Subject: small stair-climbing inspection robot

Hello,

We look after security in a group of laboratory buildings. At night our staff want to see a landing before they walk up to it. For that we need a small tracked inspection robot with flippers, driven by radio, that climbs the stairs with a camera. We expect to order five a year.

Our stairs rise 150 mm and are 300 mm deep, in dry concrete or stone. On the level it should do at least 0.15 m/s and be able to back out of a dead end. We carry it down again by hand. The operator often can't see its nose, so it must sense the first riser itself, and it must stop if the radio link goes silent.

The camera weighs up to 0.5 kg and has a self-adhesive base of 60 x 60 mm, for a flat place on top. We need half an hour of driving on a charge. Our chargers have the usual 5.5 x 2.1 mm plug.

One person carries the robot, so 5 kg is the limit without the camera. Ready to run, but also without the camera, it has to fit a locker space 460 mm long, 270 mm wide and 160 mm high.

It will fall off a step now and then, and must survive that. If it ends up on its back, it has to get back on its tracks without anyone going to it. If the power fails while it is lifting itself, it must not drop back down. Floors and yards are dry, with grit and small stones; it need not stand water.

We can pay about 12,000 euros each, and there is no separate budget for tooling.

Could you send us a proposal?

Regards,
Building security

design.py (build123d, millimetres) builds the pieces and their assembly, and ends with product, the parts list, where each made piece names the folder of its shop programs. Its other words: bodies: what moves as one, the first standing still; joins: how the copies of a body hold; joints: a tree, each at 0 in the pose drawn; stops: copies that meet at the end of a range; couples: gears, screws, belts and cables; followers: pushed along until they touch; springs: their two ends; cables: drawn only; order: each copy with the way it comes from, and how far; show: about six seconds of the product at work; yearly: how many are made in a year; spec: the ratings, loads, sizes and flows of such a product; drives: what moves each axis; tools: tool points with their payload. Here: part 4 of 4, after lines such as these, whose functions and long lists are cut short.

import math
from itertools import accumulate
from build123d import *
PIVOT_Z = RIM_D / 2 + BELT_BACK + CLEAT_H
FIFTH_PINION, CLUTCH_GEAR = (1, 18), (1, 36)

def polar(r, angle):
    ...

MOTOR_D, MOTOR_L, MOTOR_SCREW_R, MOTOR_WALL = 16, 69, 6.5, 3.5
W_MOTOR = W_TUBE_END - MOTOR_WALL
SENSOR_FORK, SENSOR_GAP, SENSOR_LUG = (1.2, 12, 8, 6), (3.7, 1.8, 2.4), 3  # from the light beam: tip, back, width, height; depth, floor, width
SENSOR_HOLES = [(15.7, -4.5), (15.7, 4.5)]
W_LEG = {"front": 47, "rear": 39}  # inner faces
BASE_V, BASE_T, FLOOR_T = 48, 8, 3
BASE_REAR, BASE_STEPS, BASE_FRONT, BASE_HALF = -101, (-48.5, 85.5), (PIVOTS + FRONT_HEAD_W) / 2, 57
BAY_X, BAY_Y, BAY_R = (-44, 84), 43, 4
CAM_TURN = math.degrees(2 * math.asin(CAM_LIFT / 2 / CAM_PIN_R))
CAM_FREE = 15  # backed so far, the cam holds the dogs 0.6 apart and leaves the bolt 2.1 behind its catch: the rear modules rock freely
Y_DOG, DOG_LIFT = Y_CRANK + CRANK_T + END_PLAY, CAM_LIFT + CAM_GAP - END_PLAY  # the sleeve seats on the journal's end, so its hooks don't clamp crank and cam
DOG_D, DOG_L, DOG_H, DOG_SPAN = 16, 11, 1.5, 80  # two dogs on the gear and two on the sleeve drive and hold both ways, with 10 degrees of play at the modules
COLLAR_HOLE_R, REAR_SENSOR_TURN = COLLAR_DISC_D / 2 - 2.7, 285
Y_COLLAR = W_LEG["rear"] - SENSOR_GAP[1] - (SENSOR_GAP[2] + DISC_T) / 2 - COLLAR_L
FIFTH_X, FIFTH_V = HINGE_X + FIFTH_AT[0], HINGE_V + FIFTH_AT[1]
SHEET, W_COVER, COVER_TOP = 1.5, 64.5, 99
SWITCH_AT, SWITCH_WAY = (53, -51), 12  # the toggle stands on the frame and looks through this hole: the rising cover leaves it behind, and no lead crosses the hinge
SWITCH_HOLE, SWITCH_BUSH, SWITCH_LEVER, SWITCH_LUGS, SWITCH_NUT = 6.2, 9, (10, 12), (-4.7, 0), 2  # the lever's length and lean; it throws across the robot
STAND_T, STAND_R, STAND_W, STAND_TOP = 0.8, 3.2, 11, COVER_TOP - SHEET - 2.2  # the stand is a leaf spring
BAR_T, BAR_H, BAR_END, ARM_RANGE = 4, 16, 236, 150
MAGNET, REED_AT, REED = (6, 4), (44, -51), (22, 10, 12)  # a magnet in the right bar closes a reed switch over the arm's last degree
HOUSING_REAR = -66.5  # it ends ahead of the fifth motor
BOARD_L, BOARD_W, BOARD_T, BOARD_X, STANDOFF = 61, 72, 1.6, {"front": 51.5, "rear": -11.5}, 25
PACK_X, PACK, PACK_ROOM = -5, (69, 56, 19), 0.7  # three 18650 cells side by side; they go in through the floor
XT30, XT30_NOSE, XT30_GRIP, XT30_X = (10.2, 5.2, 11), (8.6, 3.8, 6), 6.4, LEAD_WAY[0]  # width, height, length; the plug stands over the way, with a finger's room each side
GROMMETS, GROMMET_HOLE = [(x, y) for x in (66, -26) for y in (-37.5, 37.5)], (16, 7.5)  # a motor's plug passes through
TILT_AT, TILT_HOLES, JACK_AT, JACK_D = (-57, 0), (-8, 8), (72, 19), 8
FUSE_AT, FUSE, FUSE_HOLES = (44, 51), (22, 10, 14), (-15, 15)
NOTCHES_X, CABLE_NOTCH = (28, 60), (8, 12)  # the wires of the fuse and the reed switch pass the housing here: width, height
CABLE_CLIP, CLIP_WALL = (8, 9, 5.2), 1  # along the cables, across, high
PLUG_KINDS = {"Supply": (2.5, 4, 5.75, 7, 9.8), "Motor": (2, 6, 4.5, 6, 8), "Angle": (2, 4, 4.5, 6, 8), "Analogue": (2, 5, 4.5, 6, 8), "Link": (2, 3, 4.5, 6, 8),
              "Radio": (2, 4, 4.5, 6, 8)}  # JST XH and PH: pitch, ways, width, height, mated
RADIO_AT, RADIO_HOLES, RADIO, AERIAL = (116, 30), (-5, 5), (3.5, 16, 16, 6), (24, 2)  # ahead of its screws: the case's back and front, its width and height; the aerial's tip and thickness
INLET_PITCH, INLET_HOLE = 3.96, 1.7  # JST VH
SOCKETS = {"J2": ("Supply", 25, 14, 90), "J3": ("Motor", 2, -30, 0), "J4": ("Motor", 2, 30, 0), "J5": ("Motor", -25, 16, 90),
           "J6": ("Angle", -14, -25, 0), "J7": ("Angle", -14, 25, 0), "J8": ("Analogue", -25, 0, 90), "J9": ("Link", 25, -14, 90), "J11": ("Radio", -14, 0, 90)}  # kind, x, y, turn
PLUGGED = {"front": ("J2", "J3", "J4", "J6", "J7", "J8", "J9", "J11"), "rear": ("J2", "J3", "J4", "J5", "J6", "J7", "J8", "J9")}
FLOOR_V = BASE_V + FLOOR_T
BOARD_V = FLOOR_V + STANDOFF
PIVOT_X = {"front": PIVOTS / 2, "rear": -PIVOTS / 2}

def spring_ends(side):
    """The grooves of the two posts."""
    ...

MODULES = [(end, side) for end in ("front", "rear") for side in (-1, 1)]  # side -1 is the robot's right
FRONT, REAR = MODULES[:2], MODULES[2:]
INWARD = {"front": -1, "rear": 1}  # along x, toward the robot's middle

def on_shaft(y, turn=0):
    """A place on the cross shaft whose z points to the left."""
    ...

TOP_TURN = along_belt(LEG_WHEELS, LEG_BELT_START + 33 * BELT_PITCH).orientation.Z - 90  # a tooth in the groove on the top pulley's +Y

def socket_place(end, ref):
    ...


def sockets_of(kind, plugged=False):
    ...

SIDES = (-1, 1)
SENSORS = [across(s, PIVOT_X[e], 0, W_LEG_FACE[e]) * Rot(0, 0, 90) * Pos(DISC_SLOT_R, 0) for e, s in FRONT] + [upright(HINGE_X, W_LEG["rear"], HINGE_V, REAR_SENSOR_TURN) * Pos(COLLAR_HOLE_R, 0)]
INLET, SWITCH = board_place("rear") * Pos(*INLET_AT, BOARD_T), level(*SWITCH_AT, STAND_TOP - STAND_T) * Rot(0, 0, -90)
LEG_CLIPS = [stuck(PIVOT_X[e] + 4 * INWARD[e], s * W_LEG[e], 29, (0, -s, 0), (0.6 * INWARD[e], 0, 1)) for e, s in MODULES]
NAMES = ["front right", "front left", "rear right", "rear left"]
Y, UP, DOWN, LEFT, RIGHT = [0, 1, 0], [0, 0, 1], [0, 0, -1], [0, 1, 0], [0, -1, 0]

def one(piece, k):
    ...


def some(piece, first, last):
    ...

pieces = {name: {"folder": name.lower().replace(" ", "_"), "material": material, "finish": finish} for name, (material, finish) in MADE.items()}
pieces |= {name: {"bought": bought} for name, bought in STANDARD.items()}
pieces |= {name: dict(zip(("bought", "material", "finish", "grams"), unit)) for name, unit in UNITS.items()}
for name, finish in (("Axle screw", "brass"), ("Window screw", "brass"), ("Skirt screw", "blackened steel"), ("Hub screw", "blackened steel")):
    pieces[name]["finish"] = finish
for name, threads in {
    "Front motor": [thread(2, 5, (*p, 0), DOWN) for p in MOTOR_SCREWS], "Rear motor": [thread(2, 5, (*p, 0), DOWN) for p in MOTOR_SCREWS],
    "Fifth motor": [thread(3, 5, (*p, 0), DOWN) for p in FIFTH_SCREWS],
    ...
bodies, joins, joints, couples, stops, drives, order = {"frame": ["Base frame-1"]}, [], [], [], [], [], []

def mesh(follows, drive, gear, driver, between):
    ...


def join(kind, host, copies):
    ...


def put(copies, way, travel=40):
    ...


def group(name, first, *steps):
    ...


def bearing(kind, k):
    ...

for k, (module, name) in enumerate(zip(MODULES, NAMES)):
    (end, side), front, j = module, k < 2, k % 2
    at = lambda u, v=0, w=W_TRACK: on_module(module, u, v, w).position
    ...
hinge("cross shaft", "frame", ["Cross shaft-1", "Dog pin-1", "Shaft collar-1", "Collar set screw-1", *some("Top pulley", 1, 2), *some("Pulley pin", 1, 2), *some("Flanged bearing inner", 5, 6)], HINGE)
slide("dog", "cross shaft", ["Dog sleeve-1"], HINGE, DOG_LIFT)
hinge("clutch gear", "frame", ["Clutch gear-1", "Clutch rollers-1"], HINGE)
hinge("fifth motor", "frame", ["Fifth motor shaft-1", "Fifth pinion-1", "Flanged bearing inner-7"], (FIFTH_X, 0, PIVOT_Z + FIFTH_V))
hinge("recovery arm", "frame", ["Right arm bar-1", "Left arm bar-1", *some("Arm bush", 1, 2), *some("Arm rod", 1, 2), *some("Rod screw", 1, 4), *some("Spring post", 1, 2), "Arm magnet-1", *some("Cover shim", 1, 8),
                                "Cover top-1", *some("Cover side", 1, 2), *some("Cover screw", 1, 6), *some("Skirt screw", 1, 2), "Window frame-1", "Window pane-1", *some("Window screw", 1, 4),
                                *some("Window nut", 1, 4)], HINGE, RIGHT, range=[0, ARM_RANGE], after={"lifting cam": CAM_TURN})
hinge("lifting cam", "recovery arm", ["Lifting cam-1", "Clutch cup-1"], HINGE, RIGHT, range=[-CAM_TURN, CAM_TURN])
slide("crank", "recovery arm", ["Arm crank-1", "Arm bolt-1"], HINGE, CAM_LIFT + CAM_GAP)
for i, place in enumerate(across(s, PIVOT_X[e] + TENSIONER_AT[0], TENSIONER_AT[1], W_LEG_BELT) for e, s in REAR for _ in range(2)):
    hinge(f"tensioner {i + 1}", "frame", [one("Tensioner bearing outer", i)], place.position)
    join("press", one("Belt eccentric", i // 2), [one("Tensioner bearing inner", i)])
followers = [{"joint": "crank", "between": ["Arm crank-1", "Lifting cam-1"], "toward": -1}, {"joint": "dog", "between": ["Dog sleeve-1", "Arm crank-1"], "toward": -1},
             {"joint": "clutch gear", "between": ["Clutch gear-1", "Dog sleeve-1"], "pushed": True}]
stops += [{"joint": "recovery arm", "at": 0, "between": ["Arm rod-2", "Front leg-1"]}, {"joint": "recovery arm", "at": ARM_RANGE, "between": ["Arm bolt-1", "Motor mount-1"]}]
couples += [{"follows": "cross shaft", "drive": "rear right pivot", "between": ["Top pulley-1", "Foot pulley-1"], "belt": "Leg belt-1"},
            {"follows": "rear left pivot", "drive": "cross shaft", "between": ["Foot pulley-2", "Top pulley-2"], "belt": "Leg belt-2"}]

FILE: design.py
mesh("fifth motor", "clutch gear", FIFTH_PINION, CLUTCH_GEAR, ["Fifth pinion-1", "Clutch gear-1"])
FIFTH = ["Fifth motor-1", "Fifth motor shaft-1"]
drives += [{"joint": "rear right pivot", "by": FIFTH, "rated": 4, "peak": 5, "speed": 60},  # for the pair; the driver's forward limit holds one belt to 262 N
           {"joint": "recovery arm", "by": FIFTH, "rated": 3.7, "peak": 4.8, "speed": 60, "with": "rear right pivot"}]  # the same motor, run backward
join("press", "Base frame-1", some("Leg dowel", 1, 8))
join("press", "Motor mount-1", some("Leg dowel", 9, 10))
join("press", "Cross shaft-1", ["Dog pin-1", *some("Pulley pin", 1, 2)])
join("press", "Motor leg-1", ["Flanged bearing outer-5", "Flanged bearing outer-7"])
join("weld", "Cover top-1", some("Cover side", 1, 2))  # TIG, dressed flush
join("glue", "Right arm bar-1", ["Arm magnet-1", *some("Cover shim", 1, 4)])
join("glue", "Left arm bar-1", some("Cover shim", 5, 8))
join("glue", "Battery strap-1", ["Battery pad-1"])
join("glue", "Socket holder-1", ["Battery socket-1"])
join("press", "Battery socket-1", ["Battery plug-1"])  # like the boards' plugs, it is held by its contacts and pulls out by hand
join("press", "Inlet socket-1", ["Inlet plug-1"])
joins += [["Flanged bearing outer-6", "Rear leg-1", "press"], ["Clutch cup-1", "Lifting cam-1", "press"], ["Arm bolt-1", "Arm crank-1", "press"],
          ["Arm bush-1", "Right arm bar-1", "press"], ["Arm bush-2", "Left arm bar-1", "press"], ["Top pulley-1", "Pulley pin-1", "press"], ["Top pulley-2", "Pulley pin-2", "press"]]

headers, plugs = {"front": [], "rear": ["Inlet socket-1"]}, []
for kind in PLUG_KINDS:
    for i, (end, ref) in enumerate(sockets_of(kind)):
        headers[end].append(one(f"{kind} socket", i))
        if ref in PLUGGED[end]:
            plugs.append(one(f"{kind} plug", sockets_of(kind, plugged=True).index((end, ref))))
            join("press", headers[end][-1], plugs[-1:])
for i, end in enumerate(BOARD_X):
    join("solder", one("Controller board", i), headers[end])
    order.append(group(f"{end} board", one("Controller board", i), put(headers[end], UP, 10)))

radial = lambda turn: [polar(1, turn)[0], 0, polar(1, turn)[1]]
along_lever = lambda way: [0, *polar(way * 2 * SWITCH_LEVER[0], 90 + SWITCH_LEVER[1])]
both = lambda piece, first=1, each=1, travel=40: [put(some(piece, first + i * each, first + (i + 1) * each - 1), way, travel) for i, way in enumerate((RIGHT, LEFT))]
order += [
    group("cam", "Lifting cam-1", put(["Clutch cup-1", "Clutch rollers-1"], RIGHT)),
    group("crank", "Arm crank-1", put("Arm bolt-1", RIGHT)),
    group("cross shaft", "Cross shaft-1", put("Dog pin-1", radial(TOP_TURN + 90), 20), put("Dog sleeve-1", RIGHT, 90), put("Dog spring-1", LEFT, 50), put("Shaft collar-1", LEFT), put("Collar set screw-1", UP, 10)),
    group("motor leg", "Motor leg-1", put(bearing("Flanged", 4), RIGHT), put(bearing("Flanged", 6), RIGHT)),
    group("fifth drive", "Motor mount-1", put(some("Leg dowel", 9, 10), RIGHT), put(FIFTH, LEFT), put(some("Fifth motor screw", 1, 4), RIGHT), put("Fifth pinion-1", RIGHT), put("Clutch gear-1", RIGHT, 60),
          put("@motor leg", RIGHT), put(some("Mount screw", 1, 3), RIGHT), put("@cam", LEFT, 80), put("@crank", LEFT, 70)),
    *[group(f"tensioner {i + 1}", one("Belt eccentric", i), put(bearing("Tensioner", 2 * i), way), put(bearing("Tensioner", 2 * i + 1), way)) for i, way in enumerate((RIGHT, LEFT))],
    group("battery socket", "Socket holder-1", put("Battery socket-1", DOWN, 10)),

    group("strap", "Battery strap-1", put("Battery pad-1", DOWN)),
    group("cover", "Cover top-1", *both("Cover side"), put("Window pane-1", UP), put("Window frame-1", UP), put(some("Window screw", 1, 4), UP), put(some("Window nut", 1, 4), DOWN)),
    group("switch", "Switch stand-1", {"put": ["Main switch-1"], "path": [[0, 0, -SWITCH_BUSH], along_lever(-1)]},
          *[{"put": [nut], "path": [[0, 0, SWITCH_BUSH - STAND_T - k * SWITCH_NUT], along_lever(1)]} for k, nut in enumerate(some("Switch nut", 1, 2))]),
    group("right arm bar", "Right arm bar-1", put(["Arm bush-1", "Spring post-1"], LEFT), put(["Arm magnet-1", *some("Cover shim", 1, 4)], RIGHT)),
    group("left arm bar", "Left arm bar-1", put(["Arm bush-2", "Spring post-2"], RIGHT), put(some("Cover shim", 5, 8), LEFT)),
    {"put": ["Base frame-1"]}, {"put": some("Grommet", 1, 4), "in_place": "opened"},  # they are pinched and pushed in
    put("Charging socket-1", DOWN), put(some("Long spring post", 1, 2), UP),
    *both("Leg dowel", 1, 2), *both("Leg dowel", 5, 2), put("Front leg-1", RIGHT), put("Tie bar-1", UP), put("Front leg-2", LEFT), *both("Leg screw", 1, 2), *both("Leg screw", 11),
    put("Rear leg-1", LEFT), put(some("Leg screw", 8, 10), LEFT), put(bearing("Flanged", 5), LEFT), put("@cross shaft", RIGHT, 60),
    put("Angle sensor-3", radial(REAR_SENSOR_TURN), 15), put(some("Sensor screw", 5, 6), RIGHT, 15), put("@fifth drive", RIGHT, 120), put(some("Leg screw", 5, 7), RIGHT),
    *both("Top pulley"), put(some("Pulley pin", 1, 2), radial(TOP_TURN + 90), 22), *both("Belt guard"), *both("Guard screw", 1, 2), *both("Leg belt"),
    *[put(f"@{name} module", [0, side, 0], 60) for name, (_, side) in zip(NAMES, MODULES)],
    put([f"Clamp screw-{i}" for i in (1, 4, 6, 8)], [1, 0, 0]), put([f"Clamp screw-{i}" for i in (2, 3, 5, 7)], [-1, 0, 0]),
    put("@tensioner 1", RIGHT, 15), put("@tensioner 2", LEFT, 15), *both("Tensioner screw", travel=20), put(some("Angle sensor", 1, 2), UP, 8), *both("Sensor screw", 1, 2, 10),
    *[put(one("Cable clip", k), [0, -side, 0], 10) for k, (_, side) in enumerate(MODULES)],
    put("Range sensor-1", [1, 0, 0]), put(some("Small screw", 3, 4), [1, 0, 0]), put(["Accelerometer-1", "Fuse holder-1", "Arm switch-1", "Radio-1"], UP), put("@battery socket", UP), put("@strap", UP),
    put(some("Strap screw", 1, 2) + some("Small screw", 1, 2) + some("Bay screw", 21, 28), UP), put(some("Standoff", 1, 8), UP), put(some("Bay screw", 1, 8), DOWN),
    put("Housing-1", UP), put(some("Bay screw", 17, 20), UP), put("@switch", UP), put(some("Stand nut", 1, 2), RIGHT), put(some("Stand screw", 1, 2), DOWN),
    put("@front board", UP), put("@rear board", UP), put(some("Bay screw", 9, 16), UP), put(plugs, UP, 10), put("Inlet plug-1", [-1, 0, 0], 10),
    put("Arm rod-1", LEFT, 120), put("Arm rod-2", UP), put("@right arm bar", RIGHT, 5), put("@left arm bar", LEFT, 5), *both("Rod screw", 1, 2),
    put(some("Return spring", 1, 2), UP), put("@cover", UP, 90), *both("Cover screw", 1, 3), *both("Skirt screw"),
    put("Battery-1", DOWN), {"put": ["Battery plug-1"], "path": [[-8, 0, 0], [0, 0, -20]]}, put("Battery hatch-1", DOWN), put(some("Small screw", 5, 7), DOWN),
]


# Supply rails
#   11.1 V: the pack, its XT30 plug, 10 A fuse, main switch (it cuts all drives), rear board J1 (10 A). 4.7 A with the four tracks at their rating, 8.8 A peak.
#           From the rear board's J2 to the front board's J2, 3.4 A peak, on two contacts and two cores a pole, drawn as one wire
#           The charging socket lies behind the fuse, ahead of the switch.
#   5 V: a regulator on each board, 0.2 A, for its processor, encoders, sensors and the radio.
# Loads, each motor on a DRV8871 and with its encoder in the same six-core cable
#   front right and left motor: front board J4 and J3, held to 1.64 A     rear right and left motor: rear board J3 and J4, held to 1.64 A
#   fifth motor: rear board J5, held to 1.01 A forward (rear modules) and 1.95 A backward (arm) by a switched limit resistor
#   angle sensors: front board J7 and J6, rear board J7     arm switch: rear board J6; the motor's encoder counts the arm's angle from it
#   range sensor: front board J8     accelerometer: rear board J8         serial link between the processors: J9 to J9
#   radio: front board J11, on the processor's second serial port. It brings the operator's commands and stop, which the link passes on; each board
#          brakes its drives when they fall silent.
AHEAD, BACK = [1, 0, 0], [-1, 0, 0]
ARCH_V, SIDE_GAP_Y, UNDER_BOARDS = 94.5, 39.5, BOARD_V - 3.2  # heights and places of the cable ways
cables = []


def via(x, y, v, way):
    return ["frame", [x, y, PIVOT_Z + v], list(way)]


def at_plug(end, ref, way, along=0):
    x, y, z = (socket_place(end, ref) * Pos(along, 0, PLUG_KINDS[SOCKETS[ref][0]][4])).position
    return via(x, y, z - PIVOT_Z, way)


def in_clip(place):
    ends = [(place * Pos(way * CABLE_CLIP[0] / 2, 0, CABLE_CLIP[2] / 2)).position for way in (-1, 1)]
    return [["frame", list(end), list((ends[1] - ends[0]).normalized())] for end in ends]


def cable(d, colour, *stations):
    cables.append({"d": d, "finish": f"{colour} plastic", "through": list(stations)})


def up_to_board(end, side, refs, shift):
    """Through a grommet, past the board's edge and over into the plug."""
    x, y = GROMMETS[MODULES.index((end, side))]
    last = at_plug(end, refs[(side > 0) == (end == "rear")], DOWN)
    x, (plug_x, plug_y, _) = x + shift, last[1]
    reach = Vector(plug_x - x, plug_y - side * SIDE_GAP_Y)
    top = last[1][2] - PIVOT_Z + min(reach.length / 2, 9)
    return [via(x, y, BASE_V - 2, UP), via(x, y, FLOOR_V + 2, UP), via(x, side * SIDE_GAP_Y, BOARD_V - 4, UP), via(x, side * SIDE_GAP_Y, top - reach.length / 2, UP),
            via(x + reach.X / 2, side * SIDE_GAP_Y + reach.Y / 2, top, reach.normalized()), last]


for (end, side), clip, (grommet_x, grommet_y), colour in zip(MODULES, LEG_CLIPS, GROMMETS, ("red", "orange", "red", "orange")):
    x, s, motor_end = PIVOT_X[end], -INWARD[end], W_MOTOR - MOTOR_L
    cable(3, colour, via(x, side * motor_end, 0, [0, -side, 0]), via(x + s * 2, side * (motor_end - 9), 9, UP), via(x + s * 3, side * motor_end, 18, [0, side, 0]),
          *in_clip(clip), via(x - s * 19, side * (W_LEG[end] - 5), 40, [-s, 0, 0]), via(grommet_x + s * 12, grommet_y - side * 2, 37, [-s, 0, 0]), *up_to_board(end, side, ("J3", "J4"), -1.5 * s))
for (end, side), place in zip((*FRONT, REAR[1]), SENSORS):
    s, (grommet_x, grommet_y) = -INWARD[end], GROMMETS[MODULES.index((end, side))]
    x, y, z = (place * Pos(SENSOR_HOLES[0][0], 0, SENSOR_LUG / 2)).position
    if end == "front":
        start = [via(x - 7.1, y, z - PIVOT_Z, BACK), via(x - 13, y, z - PIVOT_Z, BACK), via(x - 20, side * 49, 34, [-0.4, -side, 0])]
    else:
        start = [via(x + 0.7, y, z - PIVOT_Z - 2.5, [0.3, 0, -1]), via(x + 12, y - 1, 36, [1, 0, -0.2]), via(x + 30, y, 34, AHEAD)]
    cable(2.2, "black", *start, via(grommet_x + s * 12, grommet_y + side * 2, 37, [-s, 0, 0]), *up_to_board(end, side, ("J6", "J7"), 1.6 * s))

PACK_END, WIRE_V, FUSE_V, XT30_V = PACK_X + PACK[0] / 2, FLOOR_V + 11, BASE_V + BASE_T + 9, FLOOR_V + XT30[1] / 2
plus, minus = (via(XT30_X + XT30[2], y, XT30_V, AHEAD) for y in (2.5, -2.5))
fused = [via(FUSE_AT[0] - FUSE[0] / 2, FUSE_AT[1], FUSE_V, BACK), via(NOTCHES_X[0], BAY_Y + 1, FUSE_V - 1, RIGHT)]
inlet = lambda pin, way: ["frame", list((INLET * Pos(-20, pin * INLET_PITCH / 2, 4.3)).position), way]
for side, colour in zip(SIDES, ("black", "red")):  # 65 long, so that the pack hangs clear of the opening while it is plugged in
    cable(2, colour, via(PACK_END, side * 12, WIRE_V, [1, side * 0.6, 0]), via(PACK_END + 11, side * 24, WIRE_V + 2, [1, side * 0.3, 0.3]), via(PACK_END + 17, side * 16, WIRE_V + 7, [0, -side, 0.2]),
          via(PACK_END + 9, side * 4, WIRE_V + 1, [-0.4, -side * 0.3, -1]), via(XT30_X - XT30_GRIP, side * 2.5, XT30_V, AHEAD))
cable(2, "red", plus, via(74, 5, WIRE_V - 2, [0, 0.5, 1]), via(65, 15, FUSE_V, [-0.6, 1, 0]), via(NOTCHES_X[1] + 1, 31, FUSE_V, LEFT), via(NOTCHES_X[1] + 1, BAY_Y + 1, FUSE_V - 1, LEFT),
      via(FUSE_AT[0] + FUSE[0] / 2, FUSE_AT[1], FUSE_V, BACK))
cable(2, "black", minus, via(75, -11, XT30_V + 3, [0, -1, 0.3]), via(56, -28, WIRE_V - 3, [-1, -0.6, 0]), via(20, 1.1 - BAY_Y, WIRE_V - 3, BACK), via(-36, 1.1 - BAY_Y, WIRE_V - 2, BACK),
      via(-57, -34, 66, [-0.6, 0.6, 0.6]), via(-63, -22, 76, [0, 0.6, 1]), inlet(-1, AHEAD))
cable(1.6, "red", *fused, via(36, 33, FUSE_V, [1, -0.5, 0.1]), via(JACK_AT[0] - 11, JACK_AT[1] + 6, WIRE_V + 7, [1, -0.5, 0]), via(JACK_AT[0] - 1, JACK_AT[1] + 1, BASE_V + 13, DOWN))
cable(1.6, "black", minus, via(79, 1, XT30_V + 3, [0.3, 1, 0.6]), via(JACK_AT[0] + 5, JACK_AT[1] - 6, WIRE_V + 5, [-0.6, 1, 0]), via(JACK_AT[0] + 1, JACK_AT[1] - 1, BASE_V + 13, DOWN))
cable(2, "black", via(REED_AT[0] - REED[0] / 2, REED_AT[1], FUSE_V, BACK), via(NOTCHES_X[0], -BAY_Y - 1, FUSE_V, LEFT), via(14, 1.1 - BAY_Y, 68, [-1, 0, 0.1]), via(-24, 1.1 - BAY_Y, 70, BACK),
      via(-33, -SIDE_GAP_Y - 1, 83, UP), via(-29, -33, ARCH_V - 2, [0.5, 1, 0]), at_plug("rear", "J6", DOWN))
lugs = [["frame", list((SWITCH * Pos(x, 0, -14)).position), way] for x, way in zip(SWITCH_LUGS, (UP, DOWN))]  # to the main switch and back, under the boards
cable(2, "red", *fused, via(34, 28, UNDER_BOARDS, [0.2, -1, 0]), via(40, 0, UNDER_BOARDS, [0.3, -1, 0]), via(SWITCH_AT[0] + 1, -38, UNDER_BOARDS + 0.4, RIGHT), lugs[0])
cable(2, "red", lugs[1], via(SWITCH_AT[0] - 2, -BAY_Y - 1, UNDER_BOARDS - 1.6, [-0.3, 1, 0]), via(36, -24, UNDER_BOARDS, [-1, 0.6, 0]), via(0, -10, UNDER_BOARDS, [-1, 0.2, 0]),
      via(-54, -4, UNDER_BOARDS, BACK), via(-62, -8, 77, [0, -1, 0.8]), inlet(1, AHEAD))
for i, colour in enumerate(("red", "black")):
    along = 5 * i - 2.5
    cable(2, colour, at_plug("rear", "J2", UP, along), via(34 - 14 * i, 4 - 4 * i, ARCH_V, [0.4 * i, -1, 0]), at_plug("front", "J2", DOWN, along))
for i, colour in enumerate(("#1fa89a", "#2f8fd8", "#35c2d6")):  # ground, and the two data lines crossed
    along = 2 * i - 2
    cable(1.6, colour, at_plug("rear", "J9", UP, along), via(3 * along - 4, 2, ARCH_V - 3, LEFT), via(12, 22 - 1.5 * along, ARCH_V - 3, AHEAD), at_plug("front", "J9", DOWN, (-2, 2, 0)[i]))
cable(3, "orange", at_plug("rear", "J5", UP), via(-45.5, 18, ARCH_V + 0.2, [-1, 0.4, 0]), via(HOUSING_REAR - 1, 32, 84, [-1, 0.3, -0.4]), via(-74, 39, FIFTH_V + 5, [-0.2, 0.5, -1]), via(FIFTH_X + 10, 41, FIFTH_V, BACK))
cable(2.6, "red", at_plug("rear", "J8", UP), via(-45, 0, ARCH_V - 1, BACK), via(-54, 0, 82, [-0.2, 0, -1]), via(*TILT_AT, BASE_V + BASE_T + 6, DOWN))
cable(2.2, "green", at_plug("front", "J8", UP), via(84, 0, ARCH_V - 1.5, AHEAD), via(92, 0, 84, DOWN), via(94, 0, 64, [0.3, 0, -1]), via(PIVOT_X["front"], 0, BASE_V + BASE_T + 1, AHEAD), via(BASE_FRONT, 0, BASE_V + BASE_T + 5, AHEAD))
cable(2.2, "blue", at_plug("front", "J11", UP), via(74, 5, ARCH_V - 1, [1, 0.4, 0]), via(84, 7, ARCH_V - 1.5, AHEAD), via(92, 7, 84, DOWN), via(94, 7, 64, [0.3, 0, -1]),
      via(PIVOT_X["front"], 10, BASE_V + BASE_T + 1.5, [1, 0.5, 0]), via(BASE_FRONT, 17, BASE_V + BASE_T + RADIO[3] / 2, [1, 0.2, 0]), via(RADIO_AT[0] + 10, RADIO_AT[1] - RADIO[2] / 2, BASE_V + BASE_T + RADIO[3] / 2, LEFT))

product = {
    "name": "Four-track stair-climbing field robot",
    "yearly": 5,
    "pieces": pieces, "bodies": bodies, "joins": joins, "joints": joints, "stops": stops, "couples": couples, "followers": followers, "drives": drives,
    "springs": [{"copy": one("Return spring", i), "from": ["recovery arm", list(spring_ends(s)[0])], "to": ["frame", list(spring_ends(s)[1])]} for i, s in enumerate(SIDES)]
    + [{"copy": "Dog spring-1", "from": ["dog", list(on_shaft(Y_DOG + DOG_L).position)], "to": ["cross shaft", list(on_shaft(Y_COLLAR).position)]}],
    "cables": cables, "order": order,
    "tools": [{"on": "Cover top-1", "at": [-60, 0, PIVOT_Z + COVER_TOP], "payload_kg": 0.5}],  # an estimate: a small camera
    "show": [{"move": {"lifting cam": CAM_FREE}, "seconds": 0.2}, {"move": {f"{name} track": 540 for name in NAMES}, "seconds": 1.2, "steady": True},
             {"move": {"front right pivot": 180, "front left pivot": 180}, "seconds": 1.3}, {"move": {"lifting cam": 0}, "seconds": 0.2}, {"move": {"rear right pivot": 180}, "seconds": 1.3},
             {"move": {"lifting cam": CAM_TURN}, "seconds": 0.3}, {"move": {"recovery arm": ARM_RANGE}, "seconds": 1.1}, {"move": {"recovery arm": 0}, "seconds": 0.8}, {"move": {"lifting cam": 0}, "seconds": 0.3}],
    "spec": {"grams": 4100, "size": [410, 243, None], "volts": 11.1, "watts": 52, "run_hours": 0.5,
             "loads": [{"joint": joint, "newton_metres": torque} for joint, torque in (("front right pivot", 1), ("rear right pivot", 3.3), ("recovery arm", 3.7))]},
}
